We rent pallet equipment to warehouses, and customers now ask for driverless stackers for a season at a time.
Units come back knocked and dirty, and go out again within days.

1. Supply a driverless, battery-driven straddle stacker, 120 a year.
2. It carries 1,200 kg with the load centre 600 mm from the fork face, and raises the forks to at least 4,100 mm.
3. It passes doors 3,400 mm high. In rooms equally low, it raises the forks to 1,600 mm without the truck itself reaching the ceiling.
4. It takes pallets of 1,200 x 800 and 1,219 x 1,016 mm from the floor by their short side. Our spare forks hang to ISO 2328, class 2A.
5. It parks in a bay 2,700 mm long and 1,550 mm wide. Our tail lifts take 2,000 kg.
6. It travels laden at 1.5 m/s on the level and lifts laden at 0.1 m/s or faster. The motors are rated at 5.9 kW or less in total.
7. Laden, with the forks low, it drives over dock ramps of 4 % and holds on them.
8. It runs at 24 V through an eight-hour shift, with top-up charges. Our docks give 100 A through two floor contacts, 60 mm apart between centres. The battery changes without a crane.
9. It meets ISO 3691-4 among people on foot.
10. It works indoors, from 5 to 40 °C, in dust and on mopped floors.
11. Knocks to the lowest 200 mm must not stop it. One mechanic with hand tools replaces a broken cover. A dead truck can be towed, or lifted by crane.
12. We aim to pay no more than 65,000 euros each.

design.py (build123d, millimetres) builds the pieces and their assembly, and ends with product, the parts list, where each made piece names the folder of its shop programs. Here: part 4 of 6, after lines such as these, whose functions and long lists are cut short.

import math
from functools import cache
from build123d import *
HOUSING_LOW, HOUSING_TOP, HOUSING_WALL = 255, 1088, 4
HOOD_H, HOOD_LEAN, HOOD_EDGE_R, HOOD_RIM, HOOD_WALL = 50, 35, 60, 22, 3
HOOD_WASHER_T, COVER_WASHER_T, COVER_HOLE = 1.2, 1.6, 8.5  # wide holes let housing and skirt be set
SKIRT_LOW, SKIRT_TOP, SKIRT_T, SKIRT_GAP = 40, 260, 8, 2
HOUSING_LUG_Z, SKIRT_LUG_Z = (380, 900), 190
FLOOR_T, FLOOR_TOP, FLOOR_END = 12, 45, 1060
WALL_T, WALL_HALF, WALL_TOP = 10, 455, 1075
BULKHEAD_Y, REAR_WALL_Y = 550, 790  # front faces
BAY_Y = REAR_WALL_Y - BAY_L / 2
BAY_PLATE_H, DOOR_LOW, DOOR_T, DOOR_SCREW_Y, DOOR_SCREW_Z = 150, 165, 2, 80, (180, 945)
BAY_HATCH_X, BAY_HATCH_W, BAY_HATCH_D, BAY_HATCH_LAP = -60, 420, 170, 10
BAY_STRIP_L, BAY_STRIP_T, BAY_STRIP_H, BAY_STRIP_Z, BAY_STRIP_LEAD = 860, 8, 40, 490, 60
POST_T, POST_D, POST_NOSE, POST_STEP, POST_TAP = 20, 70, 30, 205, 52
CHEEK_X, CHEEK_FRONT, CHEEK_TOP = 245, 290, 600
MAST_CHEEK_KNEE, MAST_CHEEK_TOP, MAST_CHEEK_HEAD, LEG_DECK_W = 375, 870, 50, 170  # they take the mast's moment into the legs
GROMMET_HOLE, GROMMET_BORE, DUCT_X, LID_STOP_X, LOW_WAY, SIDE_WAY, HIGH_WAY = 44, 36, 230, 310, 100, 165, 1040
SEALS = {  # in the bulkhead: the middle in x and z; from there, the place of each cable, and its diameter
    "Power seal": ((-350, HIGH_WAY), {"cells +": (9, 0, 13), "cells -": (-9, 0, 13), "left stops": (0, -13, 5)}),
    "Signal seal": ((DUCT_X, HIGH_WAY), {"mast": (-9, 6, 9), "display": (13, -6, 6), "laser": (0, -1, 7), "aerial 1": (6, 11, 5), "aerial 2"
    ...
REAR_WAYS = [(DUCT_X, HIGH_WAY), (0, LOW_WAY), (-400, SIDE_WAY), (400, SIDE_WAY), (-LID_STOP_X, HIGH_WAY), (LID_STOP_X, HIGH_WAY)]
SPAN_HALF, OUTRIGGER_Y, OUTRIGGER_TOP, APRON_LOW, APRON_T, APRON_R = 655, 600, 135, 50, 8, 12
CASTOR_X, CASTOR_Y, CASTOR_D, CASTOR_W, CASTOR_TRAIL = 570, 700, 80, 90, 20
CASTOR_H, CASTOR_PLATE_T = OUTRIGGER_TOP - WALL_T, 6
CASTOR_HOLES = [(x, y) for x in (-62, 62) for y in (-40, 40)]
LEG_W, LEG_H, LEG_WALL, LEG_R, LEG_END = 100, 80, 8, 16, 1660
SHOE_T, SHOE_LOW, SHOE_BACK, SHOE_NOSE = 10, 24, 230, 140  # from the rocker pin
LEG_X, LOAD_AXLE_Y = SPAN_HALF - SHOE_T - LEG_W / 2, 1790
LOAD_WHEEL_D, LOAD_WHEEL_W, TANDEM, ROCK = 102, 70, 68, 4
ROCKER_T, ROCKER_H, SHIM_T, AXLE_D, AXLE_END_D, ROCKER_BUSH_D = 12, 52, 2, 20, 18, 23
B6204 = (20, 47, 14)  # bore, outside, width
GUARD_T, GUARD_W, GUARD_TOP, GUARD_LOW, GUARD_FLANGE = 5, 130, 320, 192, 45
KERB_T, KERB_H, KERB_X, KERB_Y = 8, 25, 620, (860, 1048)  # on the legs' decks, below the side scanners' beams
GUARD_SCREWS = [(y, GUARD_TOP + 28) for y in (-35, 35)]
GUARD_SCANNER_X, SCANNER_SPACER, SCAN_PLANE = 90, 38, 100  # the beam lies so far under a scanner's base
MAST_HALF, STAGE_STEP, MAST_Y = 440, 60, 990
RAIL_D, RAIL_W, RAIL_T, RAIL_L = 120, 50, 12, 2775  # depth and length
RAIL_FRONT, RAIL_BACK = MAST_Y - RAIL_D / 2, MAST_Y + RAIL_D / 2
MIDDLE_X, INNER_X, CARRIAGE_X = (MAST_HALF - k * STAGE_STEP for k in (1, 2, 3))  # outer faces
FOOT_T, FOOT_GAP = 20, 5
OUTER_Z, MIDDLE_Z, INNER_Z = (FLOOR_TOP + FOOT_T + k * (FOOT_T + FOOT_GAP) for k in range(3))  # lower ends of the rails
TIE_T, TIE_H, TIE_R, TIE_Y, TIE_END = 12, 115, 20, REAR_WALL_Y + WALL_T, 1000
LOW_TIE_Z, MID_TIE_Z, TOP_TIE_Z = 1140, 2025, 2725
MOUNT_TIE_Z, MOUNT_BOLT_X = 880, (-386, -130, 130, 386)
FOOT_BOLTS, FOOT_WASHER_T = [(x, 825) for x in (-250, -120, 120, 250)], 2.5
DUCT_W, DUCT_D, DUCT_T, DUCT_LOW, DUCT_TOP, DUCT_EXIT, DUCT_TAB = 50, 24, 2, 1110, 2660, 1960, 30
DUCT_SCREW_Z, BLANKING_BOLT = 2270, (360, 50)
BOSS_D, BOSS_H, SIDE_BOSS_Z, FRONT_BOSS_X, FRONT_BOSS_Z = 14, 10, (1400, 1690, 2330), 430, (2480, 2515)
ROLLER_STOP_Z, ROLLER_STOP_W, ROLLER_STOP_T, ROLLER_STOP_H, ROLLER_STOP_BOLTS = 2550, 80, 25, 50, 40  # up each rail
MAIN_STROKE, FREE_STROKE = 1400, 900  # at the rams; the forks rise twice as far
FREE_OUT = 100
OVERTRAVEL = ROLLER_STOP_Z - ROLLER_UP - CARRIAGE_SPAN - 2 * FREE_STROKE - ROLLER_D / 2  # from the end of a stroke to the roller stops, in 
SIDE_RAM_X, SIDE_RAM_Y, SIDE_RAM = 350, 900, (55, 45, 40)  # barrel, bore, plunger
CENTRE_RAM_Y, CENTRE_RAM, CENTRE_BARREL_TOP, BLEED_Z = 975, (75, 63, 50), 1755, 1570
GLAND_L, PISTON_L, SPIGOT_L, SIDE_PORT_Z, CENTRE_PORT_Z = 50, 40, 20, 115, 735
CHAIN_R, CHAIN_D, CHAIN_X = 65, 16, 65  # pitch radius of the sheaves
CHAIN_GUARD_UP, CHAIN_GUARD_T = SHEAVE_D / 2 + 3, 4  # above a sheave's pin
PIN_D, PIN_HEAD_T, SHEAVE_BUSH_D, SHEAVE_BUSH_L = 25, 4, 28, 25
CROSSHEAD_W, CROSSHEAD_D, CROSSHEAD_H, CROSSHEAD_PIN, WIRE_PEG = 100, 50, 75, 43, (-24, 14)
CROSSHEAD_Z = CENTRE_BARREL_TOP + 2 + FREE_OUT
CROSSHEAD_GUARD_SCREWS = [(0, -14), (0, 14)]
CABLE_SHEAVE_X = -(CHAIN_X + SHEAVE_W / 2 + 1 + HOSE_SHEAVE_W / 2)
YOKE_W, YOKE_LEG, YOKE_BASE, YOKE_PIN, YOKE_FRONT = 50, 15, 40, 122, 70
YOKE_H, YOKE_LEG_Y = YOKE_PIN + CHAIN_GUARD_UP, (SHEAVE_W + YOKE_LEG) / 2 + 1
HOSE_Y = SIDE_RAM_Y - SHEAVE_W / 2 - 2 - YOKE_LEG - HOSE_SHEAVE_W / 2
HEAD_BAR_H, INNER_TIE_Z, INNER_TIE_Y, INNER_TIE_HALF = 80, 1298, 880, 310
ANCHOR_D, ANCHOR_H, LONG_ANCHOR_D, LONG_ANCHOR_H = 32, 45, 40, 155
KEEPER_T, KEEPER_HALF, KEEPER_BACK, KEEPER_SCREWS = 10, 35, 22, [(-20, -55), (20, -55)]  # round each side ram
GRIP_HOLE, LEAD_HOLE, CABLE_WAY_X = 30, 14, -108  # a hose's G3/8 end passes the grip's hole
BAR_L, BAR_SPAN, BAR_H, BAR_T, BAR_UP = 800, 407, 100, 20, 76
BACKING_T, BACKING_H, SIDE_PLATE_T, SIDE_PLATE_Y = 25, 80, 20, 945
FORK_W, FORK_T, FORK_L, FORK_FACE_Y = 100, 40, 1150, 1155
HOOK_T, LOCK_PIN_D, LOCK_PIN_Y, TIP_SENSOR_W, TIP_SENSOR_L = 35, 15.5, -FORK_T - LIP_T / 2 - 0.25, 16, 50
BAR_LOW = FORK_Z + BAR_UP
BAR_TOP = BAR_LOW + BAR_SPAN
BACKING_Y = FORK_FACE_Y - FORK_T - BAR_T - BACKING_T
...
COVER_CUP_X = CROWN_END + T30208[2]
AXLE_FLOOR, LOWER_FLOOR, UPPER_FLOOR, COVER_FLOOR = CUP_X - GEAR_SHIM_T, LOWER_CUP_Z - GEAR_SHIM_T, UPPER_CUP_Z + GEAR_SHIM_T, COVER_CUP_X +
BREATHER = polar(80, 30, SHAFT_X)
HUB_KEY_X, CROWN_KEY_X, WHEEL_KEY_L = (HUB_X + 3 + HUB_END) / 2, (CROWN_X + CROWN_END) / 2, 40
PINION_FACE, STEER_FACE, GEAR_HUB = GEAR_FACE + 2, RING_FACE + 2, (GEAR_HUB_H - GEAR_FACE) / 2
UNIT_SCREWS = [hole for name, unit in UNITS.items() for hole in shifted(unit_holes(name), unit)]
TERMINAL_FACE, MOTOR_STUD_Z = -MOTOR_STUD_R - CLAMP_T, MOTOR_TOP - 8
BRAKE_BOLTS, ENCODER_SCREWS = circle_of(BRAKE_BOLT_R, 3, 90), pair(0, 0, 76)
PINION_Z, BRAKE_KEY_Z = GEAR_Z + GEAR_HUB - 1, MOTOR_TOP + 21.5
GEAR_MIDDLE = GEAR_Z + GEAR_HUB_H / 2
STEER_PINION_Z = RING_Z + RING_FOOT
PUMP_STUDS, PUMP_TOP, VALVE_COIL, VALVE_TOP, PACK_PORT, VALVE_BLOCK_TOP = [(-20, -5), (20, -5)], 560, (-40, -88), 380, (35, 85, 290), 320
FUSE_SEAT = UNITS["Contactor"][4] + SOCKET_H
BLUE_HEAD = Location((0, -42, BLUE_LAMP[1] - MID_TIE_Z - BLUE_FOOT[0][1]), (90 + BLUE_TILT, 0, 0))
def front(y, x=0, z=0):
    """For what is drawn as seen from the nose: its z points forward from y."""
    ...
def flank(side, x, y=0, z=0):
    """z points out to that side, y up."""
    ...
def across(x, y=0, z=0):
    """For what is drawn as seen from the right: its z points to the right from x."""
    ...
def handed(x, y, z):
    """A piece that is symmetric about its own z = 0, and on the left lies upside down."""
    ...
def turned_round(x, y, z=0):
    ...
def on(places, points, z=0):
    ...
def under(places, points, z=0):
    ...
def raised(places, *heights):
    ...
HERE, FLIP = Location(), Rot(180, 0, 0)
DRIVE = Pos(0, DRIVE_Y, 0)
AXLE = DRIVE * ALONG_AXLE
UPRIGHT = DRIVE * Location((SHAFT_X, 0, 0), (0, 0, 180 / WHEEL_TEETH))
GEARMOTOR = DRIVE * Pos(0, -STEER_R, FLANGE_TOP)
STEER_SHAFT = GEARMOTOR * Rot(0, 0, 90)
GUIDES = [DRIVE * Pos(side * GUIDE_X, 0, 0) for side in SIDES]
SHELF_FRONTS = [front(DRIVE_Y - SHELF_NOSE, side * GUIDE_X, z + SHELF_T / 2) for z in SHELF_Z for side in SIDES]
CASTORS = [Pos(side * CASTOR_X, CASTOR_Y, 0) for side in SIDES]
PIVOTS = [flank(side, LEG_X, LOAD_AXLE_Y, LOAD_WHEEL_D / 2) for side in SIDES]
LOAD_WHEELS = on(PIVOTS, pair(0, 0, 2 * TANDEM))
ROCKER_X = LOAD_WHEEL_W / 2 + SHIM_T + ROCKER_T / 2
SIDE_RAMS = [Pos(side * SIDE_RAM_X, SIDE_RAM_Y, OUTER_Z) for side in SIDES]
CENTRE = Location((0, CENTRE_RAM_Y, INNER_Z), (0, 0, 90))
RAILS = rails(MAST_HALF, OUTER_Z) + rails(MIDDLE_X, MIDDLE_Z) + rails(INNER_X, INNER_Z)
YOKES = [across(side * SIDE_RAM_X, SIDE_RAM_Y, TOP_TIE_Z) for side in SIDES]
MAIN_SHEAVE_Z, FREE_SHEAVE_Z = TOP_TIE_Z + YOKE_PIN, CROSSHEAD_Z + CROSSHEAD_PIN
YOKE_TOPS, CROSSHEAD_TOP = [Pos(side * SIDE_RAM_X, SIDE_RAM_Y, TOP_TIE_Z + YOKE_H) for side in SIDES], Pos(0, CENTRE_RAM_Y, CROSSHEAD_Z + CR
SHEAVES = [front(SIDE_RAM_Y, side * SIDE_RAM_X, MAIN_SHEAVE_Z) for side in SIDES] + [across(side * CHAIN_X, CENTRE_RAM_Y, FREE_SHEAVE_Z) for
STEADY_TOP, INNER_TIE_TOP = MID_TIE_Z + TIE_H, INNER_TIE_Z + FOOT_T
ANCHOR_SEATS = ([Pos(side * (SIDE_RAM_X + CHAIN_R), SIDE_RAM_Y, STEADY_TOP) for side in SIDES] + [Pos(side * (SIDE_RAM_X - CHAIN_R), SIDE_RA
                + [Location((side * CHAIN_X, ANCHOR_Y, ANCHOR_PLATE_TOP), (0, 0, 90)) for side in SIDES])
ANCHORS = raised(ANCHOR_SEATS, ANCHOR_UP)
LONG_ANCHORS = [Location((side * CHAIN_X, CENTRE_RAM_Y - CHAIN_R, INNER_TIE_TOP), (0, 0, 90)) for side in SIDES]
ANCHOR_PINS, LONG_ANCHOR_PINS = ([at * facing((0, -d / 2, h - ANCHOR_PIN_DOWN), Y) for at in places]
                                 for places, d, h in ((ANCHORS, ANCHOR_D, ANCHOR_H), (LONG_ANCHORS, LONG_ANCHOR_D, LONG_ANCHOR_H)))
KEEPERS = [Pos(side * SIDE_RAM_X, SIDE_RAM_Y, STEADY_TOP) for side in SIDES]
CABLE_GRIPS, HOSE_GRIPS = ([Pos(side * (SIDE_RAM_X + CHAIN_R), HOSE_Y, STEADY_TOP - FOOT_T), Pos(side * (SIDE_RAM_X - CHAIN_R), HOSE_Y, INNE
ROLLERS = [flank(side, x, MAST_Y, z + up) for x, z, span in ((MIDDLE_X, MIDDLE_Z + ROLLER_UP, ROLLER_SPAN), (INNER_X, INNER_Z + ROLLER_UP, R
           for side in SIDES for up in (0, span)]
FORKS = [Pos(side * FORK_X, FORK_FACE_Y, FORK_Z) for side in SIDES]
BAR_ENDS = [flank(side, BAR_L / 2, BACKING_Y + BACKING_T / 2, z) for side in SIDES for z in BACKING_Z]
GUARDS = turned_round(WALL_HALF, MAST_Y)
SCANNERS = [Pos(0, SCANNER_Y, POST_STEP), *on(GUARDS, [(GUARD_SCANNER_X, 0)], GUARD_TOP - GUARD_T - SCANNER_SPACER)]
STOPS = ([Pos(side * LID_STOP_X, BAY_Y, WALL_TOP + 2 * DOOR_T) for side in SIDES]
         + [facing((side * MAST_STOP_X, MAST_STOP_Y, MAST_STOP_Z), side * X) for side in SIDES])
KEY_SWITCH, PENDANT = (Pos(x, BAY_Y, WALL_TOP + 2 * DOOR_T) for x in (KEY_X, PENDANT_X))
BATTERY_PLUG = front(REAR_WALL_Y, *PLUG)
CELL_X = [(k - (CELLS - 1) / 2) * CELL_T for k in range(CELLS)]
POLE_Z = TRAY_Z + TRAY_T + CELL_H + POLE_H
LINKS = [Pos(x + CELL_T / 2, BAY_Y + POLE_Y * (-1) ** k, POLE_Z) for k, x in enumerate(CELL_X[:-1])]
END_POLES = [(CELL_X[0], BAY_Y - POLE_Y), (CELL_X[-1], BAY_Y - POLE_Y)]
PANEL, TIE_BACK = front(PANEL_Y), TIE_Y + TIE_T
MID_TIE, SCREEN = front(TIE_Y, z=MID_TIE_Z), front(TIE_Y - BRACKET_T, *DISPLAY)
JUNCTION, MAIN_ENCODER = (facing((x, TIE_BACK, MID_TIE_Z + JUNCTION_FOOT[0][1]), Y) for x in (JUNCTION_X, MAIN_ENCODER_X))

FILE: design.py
CLIPS = [facing((x, TIE_BACK, MID_TIE_Z + z), Y) for x, z in CLIP_FEET]
PHOTOCELLS = under([HERE], [(side * PHOTOCELL_X, BACKING_Y + BACKING_T / 2 - PHOTOCELL_AHEAD) for side in SIDES], BAR_LOW + BACKING_SET)
STAGE_BOX_AT, HEIGHT_SWITCH = Pos(*STAGE_BOX, INNER_TIE_Z) * FLIP, flank(-1, MAST_HALF, HEIGHT_SWITCH_Y, HEIGHT_SWITCH_Z)
FAN_SEAT = on_flank(-1, FAN_Z, HOUSING_WALL + FAN_GAP, FAN_OUT)
FIXED_CLAMP, MOTOR_CLAMP = Pos(LOOP_X, LOOP_Y, LOOP_Z), DRIVE * Pos(0, -MOTOR_STUD_R, MOTOR_CLAMP_Z)
CLAMP_FACES = [FIXED_CLAMP * front(-CLAMP_T), MOTOR_CLAMP * facing((0, CLAMP_T, 0), Y)]
LASER, CHARGER = Pos(0, LASER_Y, LASER_Z), Pos(*CONTACTS, FLOOR_TOP - FLOOR_T)
BLUE = Pos(BLUE_LAMP[0], TIE_Y, MID_TIE_Z + BLUE_FOOT[0][1])
TANK = Pos(*PACK, FLOOR_TOP)

AT = {
    "Floor plate": [Pos(0, 0, FLOOR_TOP - FLOOR_T)],
    "Bulkhead": [front(BULKHEAD_Y + WALL_T)],
    "Rear wall": [front(TIE_Y)],
    "Sill": [flank(side, WALL_HALF - WALL_T, BAY_Y) for side in SIDES],
    "Top rail": [flank(side, WALL_HALF - WALL_T, BAY_Y) for side in SIDES],
    "Drive cheek": [across(-CHEEK_X - WALL_T), across(CHEEK_X)],
    "Guide post": [at * front(0) for at in turned_round(0, GUIDE_POST_Y + POST_T / 2)],
    "Guide rib": [Pos(side * (CHEEK_X - GUIDE_RIB_W / 2), BULKHEAD_Y, z) for z in GUIDE_RIB_Z for side in SIDES],
    "Bay strip": [Pos(0, BULKHEAD_Y + WALL_T, BAY_STRIP_Z), Pos(0, REAR_WALL_Y, BAY_STRIP_Z) * FLIP],
    "Nose post": POST_AT,
    "Cover lug": [on_flank(side, z, inset) for z, inset in (*[(z, HOUSING_WALL) for z in HOUSING_LUG_Z], (SKIRT_LUG_Z, -SKIRT_GAP)) for side in SIDES],
    "Apron": handed(0, 0, (CASTOR_H + APRON_LOW) / 2),
    "Castor deck": handed(CASTOR_X, CASTOR_Y, CASTOR_H + WALL_T / 2),
    "Leg": [facing((side * LEG_X, TIE_Y, FLOOR_TOP + LEG_H / 2), Y) for side in SIDES],
    "Leg shoe": [Pos(side * LEG_X, LOAD_AXLE_Y, 0) for side in SIDES],
    "Mast cheek": [across(side * (WALL_HALF - WALL_T / 2)) for side in SIDES],
    "Leg deck": [Pos(side * (WALL_HALF + LEG_DECK_W / 2), TIE_Y, FLOOR_TOP + LEG_H) for side in SIDES],
    "Scanner kerb": handed(0, 0, OUTRIGGER_TOP + KERB_H / 2),
    "Fan bracket": [FAN_SEAT],
    **{name: [front(BULKHEAD_Y + WALL_T, *middle)] for name, (middle, _) in SEALS.items()},
    "Grommet": on([front(TIE_Y)], REAR_WAYS) + [flank(side, WALL_HALF - WALL_T, TEE_Y, SIDE_WAY) for side in SIDES],
    # Passive wheels
    "Castor plate": CASTORS,
    "Castor fork": CASTORS,
    "Castor wheel": [at * across(0, CASTOR_TRAIL, CASTOR_D / 2) for at in CASTORS],
    "Castor bolt": under(CASTORS, CASTOR_HOLES, CASTOR_H - CASTOR_PLATE_T),
    "Rocker": raised(PIVOTS, -ROCKER_X, ROCKER_X),
    "Rocker bush": raised(PIVOTS, -ROCKER_X - ROCKER_T / 2, ROCKER_X - ROCKER_T / 2),
    "Rocker pin": [at * FLIP for at in raised(PIVOTS, LEG_W / 2 + SHOE_T)],
    "Rocker circlip": raised(PIVOTS, LEG_W / 2 + SHOE_T - ROCKER_GRIP - 1.25),
    "Wheel axle": LOAD_WHEELS,
    "Load wheel hub": LOAD_WHEELS,
    "Load wheel tyre": LOAD_WHEELS,
    "Wheel bearing inner": raised(LOAD_WHEELS, -LOAD_WHEEL_W / 2, LOAD_WHEEL_W / 2 - B6204[2]),
    "Wheel bearing outer": raised(LOAD_WHEELS, -LOAD_WHEEL_W / 2, LOAD_WHEEL_W / 2 - B6204[2]),
    "Wheel shim": raised(LOAD_WHEELS, -LOAD_WHEEL_W / 2 - SHIM_T, LOAD_WHEEL_W / 2),
    # Drive unit
    "Gear case": [DRIVE],
    "Shaft seal": raised([AXLE], SNOUT_X + LEAD_IN + 0.5),
    "Axle cup": [AXLE * Pos(0, 0, CUP_X), AXLE * Pos(0, 0, COVER_CUP_X) * FLIP],
    "Axle cone": [AXLE * Pos(0, 0, CUP_X), AXLE * Pos(0, 0, COVER_CUP_X) * FLIP],
    "Axle shim": raised([AXLE], AXLE_FLOOR, COVER_CUP_X),
    "Wheel shaft": [AXLE],
    "Crown wheel": [AXLE],
    "Crown key": [AXLE * key_seat(CROWN_BORE, CROWN_KEY_X)],
    "Case cover": [AXLE],
    "Cover O-ring": raised([AXLE], COVER_X - SPIGOT_H + 5),
    "Cover screw": on([AXLE], COVER_BOLTS, COVER_X + COVER_T),
    "Oil plug": on([AXLE], [(0, -PLUG_R)], COVER_X + COVER_T),
    "Breather": on([DRIVE], [BREATHER], RING_Z),
    "Lower shim": raised([UPRIGHT], LOWER_FLOOR),
    "Upper shim": raised([UPRIGHT], UPPER_CUP_Z),
    "Lower cup": raised([UPRIGHT], LOWER_CUP_Z),
    "Lower cone": raised([UPRIGHT], LOWER_CUP_Z),
    "Upper cup": [UPRIGHT * Pos(0, 0, UPPER_CUP_Z) * FLIP],
    "Upper cone": [UPRIGHT * Pos(0, 0, UPPER_CUP_Z) * FLIP],
    "Bevel pinion": [UPRIGHT],
    "Gear wheel": raised([UPRIGHT], GEAR_Z + GEAR_HUB),
    "Gear key": [UPRIGHT * key_seat(GEAR_BORE, GEAR_MIDDLE)],
    "Case lid": raised([DRIVE], CASE_TOP),
    "Lid dowel": on([DRIVE], LID_DOWELS, CASE_TOP - 12),
    "Lid screw": on([DRIVE], LID_BOLTS, RING_Z - LID_SINK),
    "Hub key": [AXLE * key_seat(HUB_BORE, HUB_KEY_X, side) for side in SIDES],
    "Wheel hub": [AXLE],
    "Hub washer": raised([AXLE], HUB_X - 4),
    "Hub nut": under([AXLE], [(0, 0)], HUB_X - 4),
    "Drive rim": [AXLE],
    "Drive tyre": [AXLE],
    "Wheel bolt": under([AXLE], circle_of(WHEEL_BOLT_R, 5), HUB_FACE - WHEEL_DISC_T),
    "Ring gear": raised([DRIVE], RING_Z + RING_FOOT),
    "Ring dowel": on([DRIVE], RING_DOWELS, RING_Z - 16),
    "Ring screw": on([DRIVE], RING_BOLTS, SLEW_TOP),
    "Slewing inner ring": raised([DRIVE], SLEW_Z),
    "Slewing outer ring": raised([DRIVE], SLEW_Z),
    "Drive flange": raised([DRIVE], FLANGE_Z),
    "Slewing bolt": on([DRIVE], SLEW_BOLTS, FLANGE_TOP),
    "Stop peg": on([DRIVE], PEGS, FLANGE_Z),
    "Peg bolt": on([DRIVE], PEGS, FLANGE_TOP),
    "Steering motor": [GEARMOTOR],
    "Steering output": [STEER_SHAFT],
    "Steering motor screw": under([GEARMOTOR], GEARMOTOR_BOLTS, -FLANGE_T),
    "Steering pinion": raised([STEER_SHAFT], STEER_PINION_Z - FLANGE_TOP),
    "Pinion key": [DRIVE * key_seat(PINION_BORE, PINION_Z + PINION_FACE / 2), STEER_SHAFT * key_seat(PINION_BORE, STEER_PINION_Z - FLANGE_TOP + STEER_FACE / 2)],
    "Pinion circlip": [DRIVE * Pos(0, 0, PINION_Z - 1.25), STEER_SHAFT * Pos(0, 0, STEER_PINION_Z - FLANGE_TOP - 1.25)],
    "Motor stator": [DRIVE],
    "Motor rotor": [DRIVE],
    "Motor O-ring": raised([DRIVE], CASE_TOP + 9.7),
    "Motor pinion": raised([DRIVE], PINION_Z),
    "Motor screw": on([DRIVE], MOTOR_BOLTS, SLEW_TOP + MOTOR_FLANGE_T),
    "Brake body": raised([DRIVE], MOTOR_TOP),
    "Brake disc": raised([DRIVE], MOTOR_TOP),
    "Brake key": [DRIVE * key_seat(25, BRAKE_KEY_Z)],
    "Brake screw": on([DRIVE], BRAKE_BOLTS, MOTOR_TOP + BRAKE_H),
    "Motor encoder": raised([DRIVE], MOTOR_TOP + BRAKE_H),
    "Encoder screw": on([DRIVE], ENCODER_SCREWS, MOTOR_TOP + BRAKE_H + 2),
    "Loop post": [DRIVE * front(TERMINAL_FACE)],
    "Loop post screw": on([DRIVE * front(TERMINAL_FACE)], pair(0, TERMINAL_Z, TERMINAL_SCREWS), BRACKET_T),
    "Loop bracket": [Pos(LOOP_X, 0, 0)],
    "Loop bracket screw": on([front(BULKHEAD_Y)], pair(LOOP_X, LOOP_FOOT_Z, LOOP_FOOT_SCREWS), BRACKET_T),
    "Cable clamp": [FIXED_CLAMP, FIXED_CLAMP * FLIP, MOTOR_CLAMP * FLIP, MOTOR_CLAMP],
    "Clamp washer": on(CLAMP_FACES, pair(0, 0, CLAMP_SCREWS)),
    "Clamp screw": on(CLAMP_FACES, pair(0, 0, CLAMP_SCREWS), COVER_WASHER_T),
    "Guide sleeve": raised(GUIDES, FLANGE_TOP),
    "Guide bush": raised(GUIDES, FLANGE_Z - SLEEVE_UNDER, FLANGE_Z - SLEEVE_UNDER + SLEEVE_L - GUIDE_BUSH_L),
    "Drive spring": raised(GUIDES, FLANGE_TOP + COLLAR_T),
    "Guide": raised(GUIDES, SHELF_Z[0] + SHELF_T),
    "Guide shelf": [at for z in SHELF_Z for at in raised(GUIDES, z)],
    "Guide circlip": raised(GUIDES, SHELF_Z[0] - 1.25),
    "Guide washer": raised(GUIDES, SHELF_Z[1] + SHELF_T),
    "Guide nut": raised(GUIDES, SHELF_Z[1] + SHELF_T + GUIDE_WASHER_T),
    "Shelf washer": on(SHELF_FRONTS, pair(0, 0, SHELF_BOLTS)),
    "Shelf bolt": on(SHELF_FRONTS, pair(0, 0, SHELF_BOLTS), FOOT_WASHER_T),
    # Fixed mast
    "Mast foot": [Pos(0, 0, FLOOR_TOP)],
    "Mast rail": RAILS,
    "Roller stop": on(RAILS, [(0, RAIL_T)], ROLLER_STOP_Z),
    "Roller stop bolt": [rail * at for rail in RAILS for at in ROLLER_STOP_AT],
    "Button tab": STOPS[2:],
    "Height tab": [HEIGHT_SWITCH],
    "Height switch": [HEIGHT_SWITCH],
    "Height switch screw": on([HEIGHT_SWITCH], HEIGHT_SWITCH_HOLES, BRACKET_T),
    "Weld boss": [flank(-1, MAST_HALF, RAIL_FRONT + 15, z) for z in SIDE_BOSS_Z] + [front(RAIL_FRONT, FRONT_BOSS_X, z) for z in FRONT_BOSS_Z],
    "Mount tie": [Pos(0, TIE_Y, MOUNT_TIE_Z)],
    "Low tie": [Pos(0, TIE_Y, LOW_TIE_Z)],
    "Mid tie": [Pos(0, TIE_Y, MID_TIE_Z)],
    "Top tie": [Pos(0, TIE_Y, TOP_TIE_Z)],
    "Ram steady": handed(0, 0, STEADY_TOP - FOOT_T / 2),
    "Cable duct": [Pos(DUCT_X, TIE_BACK, DUCT_LOW)],
    "Duct screw": [front(TIE_BACK, DUCT_X, DUCT_SCREW_Z)],
    "Tie mount": [facing((DUCT_X, TIE_BACK + DUCT_T, DUCT_SCREW_Z), Y)],
    "Blanking bolt": on([MID_TIE], [BLANKING_BOLT]),
    "Cable clip": CLIPS,
    "Clip screw": raised(CLIPS, 2),
    "Ram keeper": KEEPERS,
    "Keeper screw": on(KEEPERS, KEEPER_SCREWS, KEEPER_T),
    "Lamp grommet": on([MID_TIE], LEAD_WAYS, -TIE_T),
    "Hose grip": HOSE_GRIPS,
    "Cable grip": [*CABLE_GRIPS, Pos(CABLE_WAY_X, CENTRE_RAM_Y - CHAIN_R, INNER_TIE_Z)],
    "Foot washer": on([HERE], FOOT_BOLTS, OUTER_Z),
    "Foot bolt": on([HERE], FOOT_BOLTS, OUTER_Z + FOOT_WASHER_T),
    "Mount bolt": on([front(REAR_WALL_Y)], MOUNT_HOLES),
    "Mount nut": under([front(TIE_BACK)], MOUNT_HOLES),
    "Side ram barrel": SIDE_RAMS,
    "Side ram plunger": SIDE_RAMS,
    "Ram bolt": under([*SIDE_RAMS, CENTRE], [(0, 0)], -FOOT_T),
    "Burst valve": [at * front(5 - SIDE_RAM[0] / 2, z=SIDE_PORT_Z - OUTER_Z) for at in SIDE_RAMS] + [CENTRE * front(5 - CENTRE_RAM[0] / 2, z=CENTRE_PORT_Z - INNER_Z)],
    "Tee block": [Pos(0, TEE_Y, OUTER_Z)],
    "Tee screw": on([Pos(0, TEE_Y, OUTER_Z)], TEE_HOLES, 10),
    # Moving stages
    "Middle foot": [Pos(0, MAST_Y, MIDDLE_Z - FOOT_T)],
    "Sheave yoke": YOKES,
    "Middle head": [front(SIDE_RAM_Y - YOKE_FRONT, z=TOP_TIE_Z)],
    "Roller stub": ROLLERS,
    "Roller ring": ROLLERS,
    "Chain sheave": SHEAVES,
    "Sheave bush": raised(SHEAVES, -SHEAVE_BUSH_L / 2),
    "Hose sheave": [*[front(HOSE_Y, side * SIDE_RAM_X, MAIN_SHEAVE_Z) for side in SIDES], across(CABLE_SHEAVE_X, CENTRE_RAM_Y, FREE_SHEAVE_Z)],
    "Sheave pin": [facing((side * SIDE_RAM_X, SHEAVE_PIN_Y, MAIN_SHEAVE_Z), Y) for side in SIDES],
    "Pin set screw": [*[flank(side, SIDE_RAM_X + (PIN_D - SLIP) / 2 + 12, SIDE_RAM_Y - YOKE_LEG_Y, MAIN_SHEAVE_Z) for side in SIDES],
                      Pos(30, CENTRE_RAM_Y, FREE_SHEAVE_Z + (PIN_D - SLIP) / 2 + 12)],
    "Chain guard": YOKE_TOPS,
    "Crosshead guard": [CROSSHEAD_TOP],
    "Chain guard screw": on(YOKE_TOPS, [(0, side * YOKE_LEG_Y) for side in SIDES], CHAIN_GUARD_T) + on([CROSSHEAD_TOP], CROSSHEAD_GUARD_SCREWS, CHAIN_GUARD_T),
    "Spigot set screw": [*[flank(-side, -SIDE_RAM_X + (PIN_D - SLIP) / 2 + 12, SIDE_RAM_Y, TOP_TIE_Z + SPIGOT_L / 2) for side in SIDES],
                         facing((0, CENTRE_RAM_Y + (PIN_D - SLIP) / 2 + 12, CROSSHEAD_Z + SPIGOT_L / 2), Y)],
    "Inner foot": [Pos(0, 0, INNER_Z - FOOT_T)],
    "Foot web": [front(RAIL_FRONT, z=INNER_Z)],
    "Inner tie": [Pos(0, 0, INNER_TIE_Z)],
    "Inner head": [front(RAIL_FRONT, z=INNER_Z + RAIL_L - HEAD_BAR_H)],
    "Centre ram barrel": [CENTRE],
    "Centre ram plunger": raised([CENTRE], FREE_OUT),
    "Crosshead": [Pos(0, CENTRE_RAM_Y, CROSSHEAD_Z)],
    "Crosshead pin": [across(CROSSHEAD_PIN_X, CENTRE_RAM_Y, FREE_SHEAVE_Z)],
    "Crosshead circlip": [across(CROSSHEAD_PIN_X + CROSSHEAD_GRIP + 0.05, CENTRE_RAM_Y, FREE_SHEAVE_Z)],
    "Wire peg": [front(CENTRE_RAM_Y - CROSSHEAD_D / 2 + 14, WIRE_PEG[0], CROSSHEAD_Z + WIRE_PEG[1])],
    "Chain anchor": ANCHORS,
    "Long anchor": LONG_ANCHORS,
    "Anchor nut": under(ANCHOR_SEATS, [(0, 0)], -FOOT_T),
    "Jam nut": ANCHOR_SEATS,
    "Anchor bolt": under(LONG_ANCHORS, [(0, 0)], -FOOT_T),
    "Anchor pin": ANCHOR_PINS,
    "Long anchor pin": LONG_ANCHOR_PINS,
    "Anchor circlip": raised(ANCHOR_PINS, ANCHOR_D + 0.55) + raised(LONG_ANCHOR_PINS, LONG_ANCHOR_D + 0.55),
    "Main chain switch": turned_round(MAIN_SWITCH_X, SIDE_RAM_Y, INNER_Z),
    "Stage box": [STAGE_BOX_AT],
    "Stage screw": on([HERE], MAIN_SWITCH_FEET, INNER_Z + UNIT_EAR_T) + on([STAGE_BOX_AT], pair(0, 0, STAGE_BOX_SCREWS), UNIT_EAR_T),
    # Carriage
    "Side plate": [across(side * (CARRIAGE_X - SIDE_PLATE_T / 2)) for side in SIDES],
    "Backing bar": [Pos(0, BACKING_Y + BACKING_T / 2, BACKING_Z[0]) * FLIP, Pos(0, BACKING_Y + BACKING_T / 2, BACKING_Z[1])],
    "Hook bar": [Location((0, FORK_FACE_Y - FORK_T, BAR_LOW + BAR_H / 2), (0, 180, 0)), Pos(0, FORK_FACE_Y - FORK_T, BAR_TOP - BAR_H / 2)],
    "Anchor plate": [Pos(0, 0, ANCHOR_PLATE_TOP - FOOT_T)],
    "Fork": FORKS,
    "Tip sensor": FORKS,
    "Lock pin": on(FORKS, [(0, LOCK_PIN_Y)], BAR_UP + BAR_SPAN + HOOK_T),
    "Backrest": [HERE],
    "Backrest shim": BAR_ENDS,
    "Backrest bolt": raised(BAR_ENDS, BACKREST_SHIM_T + BACKREST_T),
    "Photocell": PHOTOCELLS,
    "Photocell screw": on(PHOTOCELLS, pair(0, 0, SENSOR_SCREWS), UNIT_EAR_T),
    "Chain switch": turned_round(SWITCH_X, ANCHOR_Y, ANCHOR_PLATE_TOP),
    "Sensor box": [Pos(SENSOR_BOX_X, ANCHOR_Y, ANCHOR_PLATE_TOP)],
    "Sensor screw": on([HERE], SENSOR_FEET, ANCHOR_PLATE_TOP + UNIT_EAR_T),
    # Battery
    "Bed roller axle": on([front(REAR_WALL_Y)], BED_HOLES),
    "Bed roller": on([front(REAR_WALL_Y)], BED_HOLES, 3),
    "Bed shim": on([front(REAR_WALL_Y)], BED_HOLES, BED_AXLE_L),
    "Bed bolt": on([front(BULKHEAD_Y)], BED_HOLES) + under([front(TIE_Y)], BED_HOLES),
    "Tray floor": [Pos(0, BAY_Y, TRAY_Z)],
    "Tray side": [front(BAY_Y + side * (TRAY_W - TRAY_T) / 2, z=TRAY_Z + TRAY_T) for side in SIDES],
    "Tray end": [flank(side, TRAY_L / 2, BAY_Y, TRAY_Z) for side in SIDES],
    "Cell": [Pos(x, BAY_Y, TRAY_Z + TRAY_T) for x in CELL_X],
    "Cell link": LINKS,
    "Cable lug": on([HERE], END_POLES, POLE_Z),
    "Pole bolt": on(LINKS, pair(0, 0, CELL_T), LINK_T) + on([HERE], END_POLES, POLE_Z + LINK_T),
    "Battery socket": [BATTERY_PLUG],
    "Battery plug": [BATTERY_PLUG],
    "Plug screw": on([BATTERY_PLUG], PLUG_SCREWS, UNIT_EAR_T),
    "Battery stop": turned_round(0, BAY_Y),

    "Stop screw": on([flank(side, WALL_HALF, BAY_Y) for side in SIDES], mirrored([STOP_BOLT])),
    "Charging block": [CHARGER],
    "Charging contact": on([CHARGER], CONTACT_LEADS),
    "Contact nut": on([CHARGER], CONTACT_LEADS, CONTACT_BOSS_H),
    "Charging lug": on([CHARGER], CONTACT_LEADS, CONTACT_BOSS_H + CONTACT_NUT_H),
    "Lug nut": on([CHARGER], CONTACT_LEADS, CONTACT_BOSS_H + CONTACT_NUT_H + CONTACT_LUG_T),
    "Terminal cap": on([CHARGER], CONTACT_LEADS, CONTACT_STUD),
    "Charging screw": under([CHARGER], CONTACT_HOLES, -11),
    # Hydraulic pack and control panel
    "Power pack": [TANK],
    "Pressure sensor": on([TANK], [PRESSURE_PORT], VALVE_BLOCK_TOP),
    "Pack screw": on([TANK], PACK_HOLES, 6),
    "Control panel": [front(BULKHEAD_Y)],
    "Panel screw": on([PANEL], PANEL_SCREWS),
    **{name: on([PANEL], [unit[:2]]) for name, unit in UNITS.items()},
    "Unit screw": on([PANEL], UNIT_SCREWS, UNIT_EAR_T),
    "Steering fuse": on([PANEL], shifted([PORTS["Contactor"]["steering"]], UNITS["Contactor"]), FUSE_SEAT),
    "Fan": under([FAN_SEAT], [(0, 0)], -BRACKET_T),
    "Fan screw": under([FAN_SEAT], FAN_HOLES, -BRACKET_T - FAN_T),
    "Standoff": on([PANEL], shifted(BOARD_HOLES, BOARD)),
    "IO board": on([PANEL], [BOARD], STANDOFF_H),
    "Board screw": on([PANEL], shifted(BOARD_HOLES, BOARD), STANDOFF_H + BOARD_T),
    # Sensors and lamps
    "Scanner shelf": [Pos(0, 0, POST_STEP)],
    "Shelf screw": on([HERE], SCANNER_SHELF_HOLES, POST_STEP + BRACKET_T),
    "Safety scanner": SCANNERS,
    "Scanner screw": on(SCANNERS[:1], SCANNER_HOLES, BRACKET_T),
    "Scanner spacer": on(SCANNERS[1:], SCANNER_HOLES),
    "Spacer screw": on(SCANNERS[1:], SCANNER_HOLES, SCANNER_SPACER + GUARD_T),
    "Left guard": GUARDS[:1],
    "Right guard": GUARDS[1:],
    "Guard screw": on([flank(side, WALL_HALF + GUARD_T, MAST_Y) for side in SIDES], GUARD_SCREWS),
    "Stop collar": STOPS,
    "Stop head": STOPS,
    "Stop contacts": STOPS,
    "Stop nut": under(STOPS[:2], [(0, 0)], -DOOR_T) + under(STOPS[2:], [(0, 0)], -BRACKET_T),
    "Key switch": [KEY_SWITCH],
    "Key contacts": [KEY_SWITCH],
    "Key nut": [KEY_SWITCH],
    "Key lock": [KEY_SWITCH],
    "Pendant socket": [PENDANT],
    "Socket nut": under([PENDANT], [(0, 0)], -DOOR_T),
    "Laser bracket": [Pos(0, TIE_Y, TOP_TIE_Z)],
    "Navigation laser": [LASER],
    "Laser screw": under([LASER], LASER_HOLES, -BRACKET_T),
    "Aerial": on([LASER], mirrored([(ANTENNA_X, 0)])[::-1]),
    "Aerial nut": under([LASER], mirrored([(ANTENNA_X, 0)])[::-1], -BRACKET_T),
    "Display bracket": [front(TIE_Y, *DISPLAY)],
    "Display": [SCREEN],
    "Screen": [SCREEN],
    "Display screw": under([SCREEN], VESA_75, -BRACKET_T),
    "Bracket screw": on([front(TIE_Y, z=TOP_TIE_Z)], LASER_FOOT, BRACKET_T) + on([front(TIE_Y, z=LOW_TIE_Z)], DISPLAY_FOOT, BRACKET_T),
    "Blue lamp": [BLUE],
    "Blue lens": [BLUE * BLUE_HEAD * Pos(0, 0, 25)],
    "Work lamp": on([MID_TIE], WORK_FEET),
    "Work lens": on([MID_TIE], shifted(WORK_FEET, (0, -36)), 24),
    "Light bar": on([MID_TIE], [(LIGHT_BAR_X - 10, BAR_FOOT[0][1])]),
    "Lamp screw": on([MID_TIE], BLUE_FOOT + BAR_FOOT + WORK_FEET, 3),
    "Junction box": [JUNCTION],
    "Main lift encoder": [MAIN_ENCODER],
    "Box screw": under([MID_TIE], JUNCTION_FOOT + MAIN_ENCODER_FOOT, -TIE_T - UNIT_EAR_T),
    "Free lift encoder": [Pos(0, 0, INNER_TIE_Z)],
    "Lift encoder screw": on([HERE], FREE_ENCODER_FOOT, INNER_TIE_TOP),
    # Covers
    "Skirt": [HERE],
    "Safety edge": [HERE],
    "Skirt bolt": SKIRT_BOLT_AT,
    "Skirt washer": SKIRT_SCREW_AT,
    "Skirt screw": raised(SKIRT_SCREW_AT, COVER_WASHER_T),
    "Slot bezel": [HERE],
    "Bezel screw": BEZEL_SCREW_AT,
    "Housing": [HERE],
    "Housing washer": HOUSING_SCREW_AT,
    "Housing screw": raised(HOUSING_SCREW_AT, COVER_WASHER_T),
    "Hood top": [HOOD_SEAT],
    "Hood washer": raised(HOOD_SCREW_AT, HOOD_WALL),
    "Hood screw": raised(HOOD_SCREW_AT, HOOD_WALL + HOOD_WASHER_T),
    "Hood nut": under(HOOD_SCREW_AT, [(0, 0)], -HOUSING_WALL),
    "Red lamp": raised([HOOD_SEAT], HOOD_H),
    "Lamp nut": under([HOOD_SEAT], [(0, 0)], HOOD_H - HOOD_WALL),
    "Battery door": [flank(side, WALL_HALF, BAY_Y) for side in SIDES],
    "Lid seal": [HERE],
    "Battery lid": [Pos(0, BAY_Y, 0)],
    "Battery hatch": [Pos(BAY_HATCH_X, BAY_Y, WALL_TOP + 2 * DOOR_T)],
    "Door screw": on([flank(side, WALL_HALF + DOOR_T, BAY_Y) for side in SIDES], [(side * DOOR_SCREW_Y, z) for z in DOOR_SCREW_Z for side in SIDES]),
    "Battery lid screw": on([flank(side, WALL_HALF + DOOR_T, BAY_Y) for side in SIDES], pair(0, WALL_TOP - 22, 2 * DOOR_SCREW_Y)),
}


def copies(piece, places):
    return [at * piece for at in places]


def every(*names):
    """All copies of these pieces."""
    return [copy for name in names for copy in ([f"{name}-{k + 1}" for k in range(len(AT[name]))] if name in AT else [name])]


def some(name, *numbers):
    return [f"{name}-{k}" for k in numbers]


# ---------------------------------------------------------------- what is made and what is bought

S355, S235, DC01, C45 = "structural steel S355", "mild steel S235", "steel DC01", "steel C45"
ALLOY, GEAR_STEEL = "alloy steel 42CrMo4", "case-hardening steel 16MnCr5"
CASTOR = "heavy swivel castor, plate 146 x 104, 80 x 90 polyurethane, 800 kg"
LOAD_WHEEL = "polyurethane load wheel 102 x 70 on a steel hub, seats 47, 800 kg"
DRIVE_WHEEL = "polyurethane drive wheel 260 x 100 on an iron rim, 5 holes, 1400 kg"
BEVEL_SET = "spiral bevel reducer set 7:47, module 3.5, lapped, 600 N m"
SLEWING = "sealed crossed roller slewing bearing 160 x 295 x 35, static 173 kN"
SERVO = "servo gearmotor 24 V 400 W 3000 rpm, planetary 50:1, absolute encoder"
MOTOR = "AC traction motor for 24 V, 2.5 kW, 3000 rpm, 8 N m, 19 N m peak, with thermistor"
BRAKE = "spring-applied brake, 148 mm, with springs for 10 N m, 24 V 40 W, bore 25, with flange and release screws"
SIDE_CYLINDER = "single-acting hydraulic cylinder, plunger 40, stroke 1400, 180 bar"
CENTRE_CYLINDER = "single-acting hydraulic cylinder 63/50, stroke 900, 180 bar"
ROLLER = "combined mast roller 95.5 with adjustable side roller and welding stub, 45 kN"
FORK = "forged sensor fork 100 x 40 x 1150, ISO 2328 class 2A, 1250 kg at 500, with a 24 V photocell in its tip"
BED_ROLLER = "heavy conveyor roller 50 x 221 on ball bearings, axle 227 long, tapped M10, 300 kg"
CONNECTOR = "battery connector, fixed socket and free plug with pull handle, keyed, 2 poles, 24 V, 280 A on 50 mm2"
POWER_PACK = "hydraulic power pack 24 V 3 kW, 11 l/min, 10 l tank, check valve, proportional lowering valve, relief 170 bar"
STOP_BUTTON = "emergency stop button 22 mm, 40 mm head, twist release, 2 NC, encapsulated to IP67"
KEY_SELECTOR = "key switch 22 mm, off and on, 1 NO of 10 A, encapsulated to IP67"
LARGE_WASHER = "large washer ISO 7093 M6, 18 x 1.6"
TERMINAL = "touch display 4.3 inch, 24 V 4 W, VESA 75"
BLUE_SPOT = "blue LED warning spot 24 V 10 W, IP6K9K"
WORK_LAMP = "white LED work lamp 24 V 3 W"


def made(folder, material, finish="black paint"):
    return {"folder": folder, "material": material, "finish": finish}


def standard(name, finish=None):
    return {"bought": name, **({"finish": finish} if finish else {})}


def bought(name, material, finish, grams, tapped=None):
    return {"bought": name, "material": material, "finish": finish, "grams": grams, **({"threads": tapped} if tapped else {})}


def threads(d, points, z0, z1, pitch=None, male=False):
    return [{"male": male, "d": d, "pitch": pitch or PITCH[d], "from": [x, y, z0], "to": [x, y, z1]} for x, y in points]


def ram_threads(size, port):
    return threads(16, [(0, 0)], 0, 26) + [{"male": False, "d": 18, "pitch": 1.5, "from": [0, 5 - size[0] / 2, port], "to": [0, 17 - size[0] / 2, port]}]


def terminal_threads():
    return [{"male": False, "d": 6, "pitch": PITCH[6], "from": [x, TERMINAL_FACE, z], "to": [x, TERMINAL_FACE + 14, z]} for x, z in pair(0, TERMINAL_Z, TERMINAL_SCREWS)]


def circlip(shaft, grams):
    groove_d, t = CIRCLIP[shaft]
    return bought(f"shaft circlip DIN 471 {shaft} x {t}, groove {groove_d} x {t + 0.1:.3g}", "spring steel", "blackened steel", grams)


def taper(size, grams):
    return bought(f"taper roller bearing {size}", "bearing steel 100Cr6", "ground steel", grams)


def key(size, grams):
    return bought(f"parallel key DIN 6885 A {size}", C45, "steel", grams)


def rubber(name, grams):
    return {**bought(f"rubber {name}", "rubber", "black rubber", grams), "flexible": True}


def shims(size, grams, thick=GEAR_SHIM_T):
    return bought(f"pack of shim rings DIN 988 {size}, about {thick} thick", "steel", "steel", grams)


def panel_nut(d, height):
    return bought(f"hex lock nut M{d}x1.5, {height} high", "brass", "nickel", d // 5, threads(d, [(0, 0)], 0, height, 1.5))


# ---------------------------------------------------------------- bodies, joints and joins

HANDS = ((1, "left"), (2, "right"))
BODIES = {
    "chassis": [],  # with the battery's rollers and the stop buttons, which move only by hand
    "key": every("Key lock"),
    "battery plug": every("Battery plug"),
    "drive flange": every("Drive flange", "Slewing outer ring", "Slewing bolt", "Stop peg", "Peg bolt", "Steering motor", "Steering motor screw", "Guide sleeve", "Guide bush"),
    "drive unit": every("Gear case", "Shaft seal", "Axle cup", "Case cover", "Cover O-ring", "Cover screw", "Oil plug", "Breather", "Axle shim", "Lower shim", "Upper shim", "Lower cup", "Upper cup", "Case lid", "Lid dowel", "Lid screw",
                        "Ring gear", "Ring dowel", "Ring screw", "Slewing inner ring", "Motor stator", "Motor O-ring", "Motor screw", "Brake body", "Brake screw", "Motor encoder", "Encoder screw",
                        "Loop post", "Loop post screw") + some("Cable clamp", 3, 4) + some("Clamp washer", 3, 4) + some("Clamp screw", 3, 4),
    "drive wheel": every("Wheel shaft", "Axle cone", "Crown wheel", "Crown key", "Hub key", "Wheel hub", "Hub washer", "Hub nut", "Drive rim", "Drive tyre", "Wheel bolt"),
    "upright shaft": every("Bevel pinion", "Lower cone", "Upper cone", "Gear wheel", "Gear key"),
    "rotor": every("Motor rotor", "Motor pinion", "Pinion key-1", "Pinion circlip-1", "Brake disc", "Brake key"),
    "steering pinion": every("Steering output", "Steering pinion", "Pinion key-2", "Pinion circlip-2"),
    "middle stage": every("Middle foot", "Mast rail-3", "Mast rail-4", "Sheave yoke", "Middle head", "Sheave pin", "Side ram plunger", "Chain guard")
    + some("Roller stub", 1, 2, 3, 4) + some("Pin set screw", 1, 2) + some("Spigot set screw", 1, 2)
    + some("Chain guard screw", 1, 2, 3, 4) + some("Roller stop", 3, 4) + some("Roller stop bolt", 5, 6, 7, 8),
    "inner stage": every("Inner foot", "Foot web", "Mast rail-5", "Mast rail-6", "Inner tie", "Inner head", "Centre ram barrel", "Ram bolt-3", "Burst valve-3", "Long anchor", "Anchor bolt", "Free lift encoder", "Lift encoder screw")
    + some("Roller stub", 5, 6, 7, 8) + some("Chain anchor", 3, 4) + some("Anchor nut", 3, 4) + some("Jam nut", 3, 4) + some("Anchor pin", 3, 4)
    + some("Anchor circlip", 3, 4, 7, 8) + every("Long anchor pin", "Hose grip-2", "Cable grip-2", "Cable grip-3", "Main chain switch", "Stage box", "Stage screw")
    + some("Roller stop", 5, 6) + some("Roller stop bolt", 9, 10, 11, 12),
    "crosshead": every("Centre ram plunger", "Crosshead", "Crosshead pin", "Crosshead circlip", "Wire peg", "Pin set screw-3", "Spigot set screw-3", "Crosshead guard") + some("Chain guard screw", 5, 6),
    "carriage": every("Side plate", "Backing bar", "Hook bar", "Anchor plate", "Fork", "Tip sensor", "Lock pin", "Backrest", "Backrest shim", "Backrest bolt", "Photocell", "Photocell screw", "Chain switch", "Sensor box", "Sensor screw")
    + some("Roller stub", 9, 10, 11, 12) + some("Chain anchor", 5, 6) + some("Anchor nut", 5, 6) + some("Jam nut", 5, 6) + some("Anchor pin", 5, 6) + some("Anchor circlip", 5, 6),
    **{f"{hand} castor": [f"Castor fork-{k}"] for k, hand in HANDS},
    **{f"{hand} castor wheel": [f"Castor wheel-{k}"] for k, hand in HANDS},
    **{f"{hand} rocker": [copy for name, n in (("Rocker", 2), ("Rocker bush", 2), ("Wheel axle", 2), ("Wheel bearing inner", 4), ("Wheel shim", 4)) for copy in every(name)[n * k - n:n * k]] for k, hand in HANDS},
    **{f"load wheel {k}": [f"Load wheel hub-{k}", f"Load wheel tyre-{k}", *some("Wheel bearing outer", 2 * k - 1, 2 * k)] for k in range(1, 5)},
    **{f"chain sheave {k}": [f"Chain sheave-{k}", f"Sheave bush-{k}"] for k in range(1, 5)},
    **{f"hose sheave {k}": [f"Hose sheave-{k}"] for k in range(1, 4)},
    **{f"roller {k}": [f"Roller ring-{k}"] for k in range(1, 13)},
}


def hinge(name, base, place, axis, moves=None, **more):
    return {"name": name, "type": "hinge", "on": base, "moves": moves or name, "at": list(place.position), "axis": list(axis), **more}


def slide(name, base, moves, place, low, high, axis=Z, **more):
    return {"name": name, "type": "slide", "on": base, "moves": moves, "at": list(place.position), "axis": list(axis), "range": [low, high], **more}


JOINTS = [
    slide("suspension", "chassis", "drive flange", AT["Drive flange"][0], -DROOP, BOUNCE),  # the wheel drops where the floor dips
    hinge("steering", "drive flange", AT["Slewing inner ring"][0], Z, "drive unit", range=[-STEER, STEER]),
    hinge("steering pinion", "drive flange", AT["Steering pinion"][0], Z),
    hinge("traction", "drive unit", AXLE, X, "drive wheel"),
    hinge("upright shaft", "drive unit", AT["Gear wheel"][0], Z),
    hinge("rotor", "drive unit", AT["Motor pinion"][0], Z),
    slide("main lift", "chassis", "middle stage", AT["Middle foot"][0], 0, MAIN_STROKE),
    slide("inner stage", "middle stage", "inner stage", Pos(0, MAST_Y, INNER_Z), 0, MAIN_STROKE + OVERTRAVEL),
    slide("free lift", "inner stage", "crosshead", AT["Crosshead"][0], -FREE_OUT, FREE_STROKE - FREE_OUT),
    slide("carriage", "inner stage", "carriage", Pos(0, MAST_Y, CARRIAGE_ROLLER_Z), -2 * FREE_OUT, 2 * (FREE_STROKE - FREE_OUT) + OVERTRAVEL),
    hinge("key", "chassis", KEY_SWITCH, Z, range=[-90, 0], holds_by=["Key lock-1", "Key switch-1"]),
    slide("battery plug", "chassis", "battery plug", BATTERY_PLUG * Pos(0, 0, PLUG_T / 2), 0, PLUG_NOSE - 5, X, comes_out=True, holds_by=["Battery plug-1", "Battery socket-1"]),
    *[hinge(f"{hand} castor", "chassis", CASTORS[k - 1] * Pos(0, 0, CASTOR_H), Z) for k, hand in HANDS],
    *[hinge(f"{hand} castor wheel", f"{hand} castor", AT["Castor wheel"][k - 1], X) for k, hand in HANDS],
    *[hinge(f"{hand} rocker", "chassis", PIVOTS[k - 1], X, range=[-ROCK, ROCK], holds_by="load") for k, hand in HANDS],  # the floor tilts them; they have no stop of their own
    *[hinge(f"load wheel {k + 1}", f"{HANDS[k // 2][1]} rocker", at, X) for k, at in enumerate(LOAD_WHEELS)],
    *[hinge(f"chain sheave {k + 1}", "middle stage" if k < 2 else "crosshead", at, Y if k < 2 else X) for k, at in enumerate(SHEAVES)],
    *[hinge(f"hose sheave {k + 1}", "middle stage" if k < 2 else "crosshead", at, Y if k < 2 else X) for k, at in enumerate(AT["Hose sheave"])],
    *[hinge(f"roller {k + 1}", ("middle stage", "inner stage", "carriage")[k // 4], at * Pos(0, 0, 30), X) for k, at in enumerate(ROLLERS)],
]


def joined(how, firsts, seconds):
    """Joins each of the first copies to one of the second, which share them evenly and in order."""
    firsts, seconds = every(*firsts), every(*seconds)
    return [[first, seconds[k * len(seconds) // len(firsts)], how] for k, first in enumerate(firsts)]


OUTER_RAILS, MIDDLE_RAILS, INNER_RAILS = (some("Mast rail", k, k + 1) for k in (1, 3, 5))
JOINS = [
    # MAG fillet welds; each frame is coated after welding. The mast's frames are first straightened and gauged, and their tracks masked
    *joined("weld", ["Bulkhead", "Rear wall", "Sill", "Drive cheek", "Nose post", "Leg", "Mast cheek"], ["Floor plate"]),
    *joined("weld", ["Sill", "Top rail", "Drive cheek", "Guide rib", "Cover lug", "Fan bracket", "Bay strip-1"], ["Bulkhead"]),
    *joined("weld", ["Sill", "Top rail", "Castor deck", "Apron", "Leg", "Mast cheek", "Leg deck", "Bay strip-2"], ["Rear wall"]),
    *joined("weld", ["Guide post"], ["Drive cheek"]), *[join for name in ("Drive cheek", "Guide post") for join in joined("weld", some("Guide rib", 1, 3, 2, 4), [name])],
    *joined("weld", ["Apron"], ["Sill"]), *joined("weld", ["Castor deck"], ["Sill"]), *joined("weld", ["Castor deck"], ["Apron"]),
    *joined("weld", ["Leg shoe"], ["Leg"]), *joined("weld", ["Leg deck"], ["Leg"]), *joined("weld", ["Leg deck"], ["Mast cheek"]), *joined("weld", ["Scanner kerb"], ["Leg deck"]),
    *[join for name in ("Mast foot", "Mount tie", "Low tie", "Mid tie", "Top tie") for join in joined("weld", OUTER_RAILS, [name])],
    *joined("weld", ["Ram steady"], OUTER_RAILS), *joined("weld", ["Ram steady", "Cable duct"], ["Mid tie"]), ["Cable duct-1", "Low tie-1", "weld"], ["Cable duct-1", "Top tie-1", "weld"],
    *joined("weld", ["Button tab"], OUTER_RAILS), *joined("weld", ["Height tab", *some("Weld boss", 1, 2, 3)], OUTER_RAILS[:1]), *joined("weld", some("Weld boss", 4, 5), OUTER_RAILS[1:]),
    *joined("weld", MIDDLE_RAILS, ["Middle foot"]), *joined("weld", ["Sheave yoke"], MIDDLE_RAILS), *joined("weld", ["Sheave yoke"], ["Middle head"]),
    *[join for name in ("Inner foot", "Inner tie", "Inner head") for join in joined("weld", INNER_RAILS, [name])],
    ["Foot web-1", "Inner foot-1", "weld"], *joined("weld", ["Roller stub"], [*MIDDLE_RAILS, *INNER_RAILS, "Side plate"]), *joined("weld", ["Guide sleeve"], ["Drive flange"]),
    *[join for name in ("Backing bar-1", "Backing bar-2", "Anchor plate") for join in joined("weld", ["Side plate"], [name])],
    *joined("weld", ["Hook bar"], ["Backing bar"]), *joined("weld", ["Anchor plate"], ["Backing bar-1"]),
    *joined("weld", ["Tray side", "Tray end"], ["Tray floor"]), *[join for side in every("Tray side") for join in joined("weld", ["Tray end"], [side])],
    # Press fits
    *joined("press", ["Rocker bush"], ["Rocker"]),
    *[[f"Wheel axle-{2 * k - a}", f"Rocker-{2 * k - b}", "press"] for k in (1, 2) for a in (0, 1) for b in (0, 1)],
    *joined("press", ["Wheel bearing inner"], ["Wheel axle"]), *joined("press", ["Wheel bearing outer"], ["Load wheel hub"]),
    *joined("press", ["Shaft seal", "Axle cup-1", "Lower cup", "Lid dowel"], ["Gear case"]),
    *joined("press", ["Axle cup-2", "Upper cup"], ["Case cover", "Case lid"]),
    *joined("press", ["Ring dowel"], ["Ring gear"]), *joined("press", ["Axle cone", "Crown wheel", "Wheel hub"], ["Wheel shaft"]), *joined("press", ["Lower cone", "Upper cone"], ["Bevel pinion"]),
    *joined("press", ["Guide bush"], ["Guide sleeve"]), *joined("press", ["Guide"], some("Guide shelf", 1, 2)), *joined("press", ["Terminal cap"], ["Charging contact"]),
    *joined("press", ["Sheave bush"], ["Chain sheave"]), *joined("press", ["Wire peg"], ["Crosshead"]), *joined("press", SEALS, ["Bulkhead"]),
    *joined("press", ["Lamp grommet"], ["Mid tie"]), *joined("press", ["Cable grip-1", "Hose grip-1"], ["Ram steady"]), *joined("press", ["Hose grip-2", "Cable grip-2", "Cable grip-3"], ["Inner tie"]),
    # Sprung into its groove
    *joined("snap", ["Crosshead circlip"], ["Crosshead pin"]),
    # Bonded under the housing's top, so that the hood top comes off from outside
    *joined("glue", ["Hood nut"], ["Housing"]),
    # By their adhesive backs
    *joined("glue", ["Safety edge", "Lid seal"], ["Skirt", "Bulkhead"]),
    # What lies by its weight
    *joined("rests", ["Battery hatch"], ["Battery lid"]), *joined("rests", ["Cell"], ["Tray floor"]), *[["Tray floor-1", roller, "rests"] for roller in every("Bed roller")],
    *joined("rests", ["Lock pin"], ["Fork"]),  # a spring in the fork's hook holds each pin down
]


# ---------------------------------------------------------------- order of assembly

def put(names, way=None, travel=150, **more):
    names = [names] if isinstance(names, str) else names
    return {"put": every(*names), **({"from": list(way), "travel": travel} if way else {}), **more}


def along_axis(name, numbers=None, travel=60, sign=1):
    """Fasteners come along their own z; those that share a direction go in together."""
    ways = {}
    for k in numbers or range(1, len(AT[name]) + 1):
        ways.setdefault(tuple(round(sign * v, 4) + 0 for v in Plane(AT[name][k - 1]).z_dir), []).append(f"{name}-{k}")
    return [put(names, way, travel) for way, names in ways.items()]


def in_turn(name, way, travel):
    return [put(copy, way, travel) for copy in every(name)]


def from_sides(names, travel=150):
    return [put(copy, side * X, travel) for side, copy in zip(SIDES, every(*[names] if isinstance(names, str) else names))]


def to_sides(name, count, *moves):
    """The first count copies leave by these moves, then half of them to each side."""
    names = every(name)[:count]
    return [put(half, path=[*map(list, moves), [side * SPAN_HALF, 0, 0]]) for side, half in zip(SIDES, (names[:count // 2], names[count // 2:]))]


def group(name, steps, way=None, travel=150, **more):
    return [{"group": name, "steps": steps}, put("@" + name, way, travel, **more)]


def sprung(*names):
    return put(names, in_place="opened")  # circlips and O-rings are stretched and grommets squeezed into place


def roller_steps(first):
    return [put([f"Roller stub-{k}", f"Roller ring-{k}"], (-X, X)[(k - first) // 2], 80) for k in range(first, first + 4)]


def anchor_steps(*numbers):
    steps = []
    for k in numbers:
        short = [put(f"Chain anchor-{k}"), put(f"Jam nut-{k}", -Z, 60), *along_axis("Anchor pin", [k], sign=-1)] if k < 7 else []
        fitted = short or [put(f"Long anchor-{k - 6}"), *along_axis("Long anchor pin", [k - 6], sign=-1)]
        steps += group(f"anchor {k}", [*fitted, sprung(f"Anchor circlip-{k}")], Z, 60)
    return steps


def roller_stop_steps(first):
    return [put(some("Roller stop", first, first + 1), Z, 300), *along_axis("Roller stop bolt", range(2 * first - 1, 2 * first + 3))]


def sheave_steps(k, way):
    return group(f"sheave {k}", [put(f"Chain sheave-{k}"), *along_axis("Sheave bush", [k])], way, 160)


def stop_steps(k, way):
    return [put([f"Stop collar-{k}", f"Stop head-{k}"], way, 40), put(f"Stop nut-{k}", -way, 30), put(f"Stop contacts-{k}", -way, 20)]


def clamp_steps(first, way):
    both = (first, first + 1)
    return [*[put(f"Cable clamp-{k}", way, 30) for k in both], *along_axis("Clamp washer", both), *along_axis("Clamp screw", both)]


def rocker_steps(k, hand):
    out = SIDES[k - 1] * X
    steps = group(f"{hand} inner rocker", [put(f"Rocker-{2 * k - 1}"), put(f"Rocker bush-{2 * k - 1}", out, 30)])
    for w in (2 * k - 1, 2 * k):
        wheel = [put([f"Load wheel hub-{w}", f"Load wheel tyre-{w}"]), put([f"Wheel bearing inner-{2 * w - 1}", f"Wheel bearing outer-{2 * w - 1}"], -out, 40), put(f"Wheel axle-{w}", out, 110),
                 put([f"Wheel bearing inner-{2 * w}", f"Wheel bearing outer-{2 * w}"], out, 40), put(f"Wheel shim-{2 * w - 1}", -out, 30), put(f"Wheel shim-{2 * w}", out, 30)]
        steps += group(f"load wheel {w}", wheel, out, 60)
    steps += group(f"{hand} outer rocker", [put(f"Rocker-{2 * k}"), put(f"Rocker bush-{2 * k}", out, 30)], out, 40)
    return group(f"{hand} tandem", steps, -Z, 120) + [put(f"Rocker pin-{k}", out, 150), sprung(f"Rocker circlip-{k}")]


def guard_steps(k, hand):
    four = range(4 * k - 3, 4 * k + 1)
    steps = [put(f"{hand.title()} guard"), put(some("Scanner spacer", *four), -Z, 120), put(f"Safety scanner-{k + 1}", -Z, 160), *along_axis("Spacer screw", four)]
    return group(f"{hand} guard", steps, path=[[10 * SIDES[k - 1], 0, 40], [260 * SIDES[k - 1], 0, 0]])  # over the kerb


CHASSIS_STEPS = [
    put("Floor plate"), put("Bulkhead", Z), put("Rear wall", Z), put("Bay strip", Z, 650), *from_sides("Sill"), *from_sides("Top rail"), put("Drive cheek", -Y, 300), put("Guide rib", -Y, 300), put("Guide post", -Y, 300),
    put("Nose post", Z), put(["Cover lug", "Fan bracket"], -Y), *from_sides("Apron", 250), put("Castor deck", Z), put("Leg", Z), put("Leg shoe", Z), put("Mast cheek", Y, 300), put("Leg deck", Z), put("Scanner kerb", Z)]
GEARBOX_STEPS = [
    put("Gear case"), put("Axle shim-1", X, 160), put("Axle cup-1", X, 160),
    *group("wheel shaft", [put("Wheel shaft"), put("Axle cone-1", -X, 130), put("Crown key", Y, 20), put("Crown wheel", X, 80), put("Axle cone-2", X, 40)], X, 240),
    put("Shaft seal", -X, 100),
    *group("cover", [put("Case cover"), put("Axle shim-2", -X, 40), put("Axle cup-2", -X, 40), sprung("Cover O-ring"), *along_axis("Oil plug")], X, 40), *along_axis("Cover screw"),
    put("Lower shim", Z, 120), put("Lower cup", Z, 120),
    *group("upright shaft", [put("Bevel pinion"), put("Lower cone", -Z, 80), put("Gear key", Plane(UPRIGHT).x_dir, 20), put("Gear wheel", Z, 60), put("Upper cone", Z, 40)], Z, 160),
    put("Lid dowel", Z, 40), *group("lid", [put("Case lid"), put("Upper shim", -Z, 30), put("Upper cup", -Z, 30), *along_axis("Breather")], Z, 40), *along_axis("Lid screw"),
    *along_axis("Hub key", travel=20), put("Wheel hub", -X, 90), put("Hub washer", -X, 40), *along_axis("Hub nut")]
FLANGE_STEPS = [
    put("Drive flange"), put("Guide sleeve", Z, 60), put(some("Guide bush", 1, 3), -Z, 60), put(some("Guide bush", 2, 4), Z, 60),
    put(["Steering motor", "Steering output"], Z, 110), *along_axis("Steering motor screw"),
    put("Pinion key-2", Y, 20), put("Steering pinion", -Z, 40), sprung("Pinion circlip-2"), put("Stop peg", -Z, 30), *along_axis("Peg bolt"),
    *[step for k, hand in HANDS for step in group(f"{hand} guide", [put(f"Guide-{k}"), put(f"Guide shelf-{k}", -Z, 40), sprung(f"Guide circlip-{k}")], -Z, 450)],
    put("Drive spring", Z, 400), put(some("Guide shelf", 3, 4), Z, 130), put("Guide washer", Z, 100), *along_axis("Guide nut", travel=100)]
MOTOR_STEPS = [put(["Motor stator", "Motor rotor"]), sprung("Motor O-ring"), put("Pinion key-1", X, 20), put("Motor pinion", -Z, 40), sprung("Pinion circlip-1"),
               put("Loop post", -Y, 40), *along_axis("Loop post screw")]
DRIVE_STEPS = [
    *GEARBOX_STEPS, put(["Drive rim", "Drive tyre"], -X, 130), *along_axis("Wheel bolt"), *group("ring gear", [put("Ring gear"), put("Ring dowel", -Z, 40)], Z, 40),
    put(["Slewing inner ring", "Slewing outer ring"], Z, 40), *along_axis("Ring screw", travel=110),
    *group("flange", FLANGE_STEPS, Z, 110), *along_axis("Slewing bolt"), *group("motor", MOTOR_STEPS, Z, 300), *along_axis("Motor screw", travel=260),
    put("Brake key", X, 20), put(["Brake body", "Brake disc"], Z, 110), *along_axis("Brake screw", travel=100), put("Motor encoder", Z, 50), *along_axis("Encoder screw"),
    *clamp_steps(3, Y)]
CARRIAGE_STEPS = [
    put("Backing bar"), put("Hook bar", Y), put("Side plate", -Y), put("Anchor plate", -Y), *roller_steps(9), *anchor_steps(5, 6), *along_axis("Anchor nut", [5, 6], 24),
    put("Photocell", -Z, 60), *along_axis("Photocell screw"), put(["Chain switch", "Sensor box"], Z), *along_axis("Sensor screw")]
CROSSHEAD_STEPS = [
    put("Crosshead"), put("Wire peg", -Y, 40), *sheave_steps(3, -X), *sheave_steps(4, X), put("Hose sheave-3", -X, 40), put("Crosshead pin", -X, 220), sprung("Crosshead circlip"), *along_axis("Pin set screw", [3]),
    put("Crosshead guard", Z, 60), *along_axis("Chain guard screw", [5, 6])]
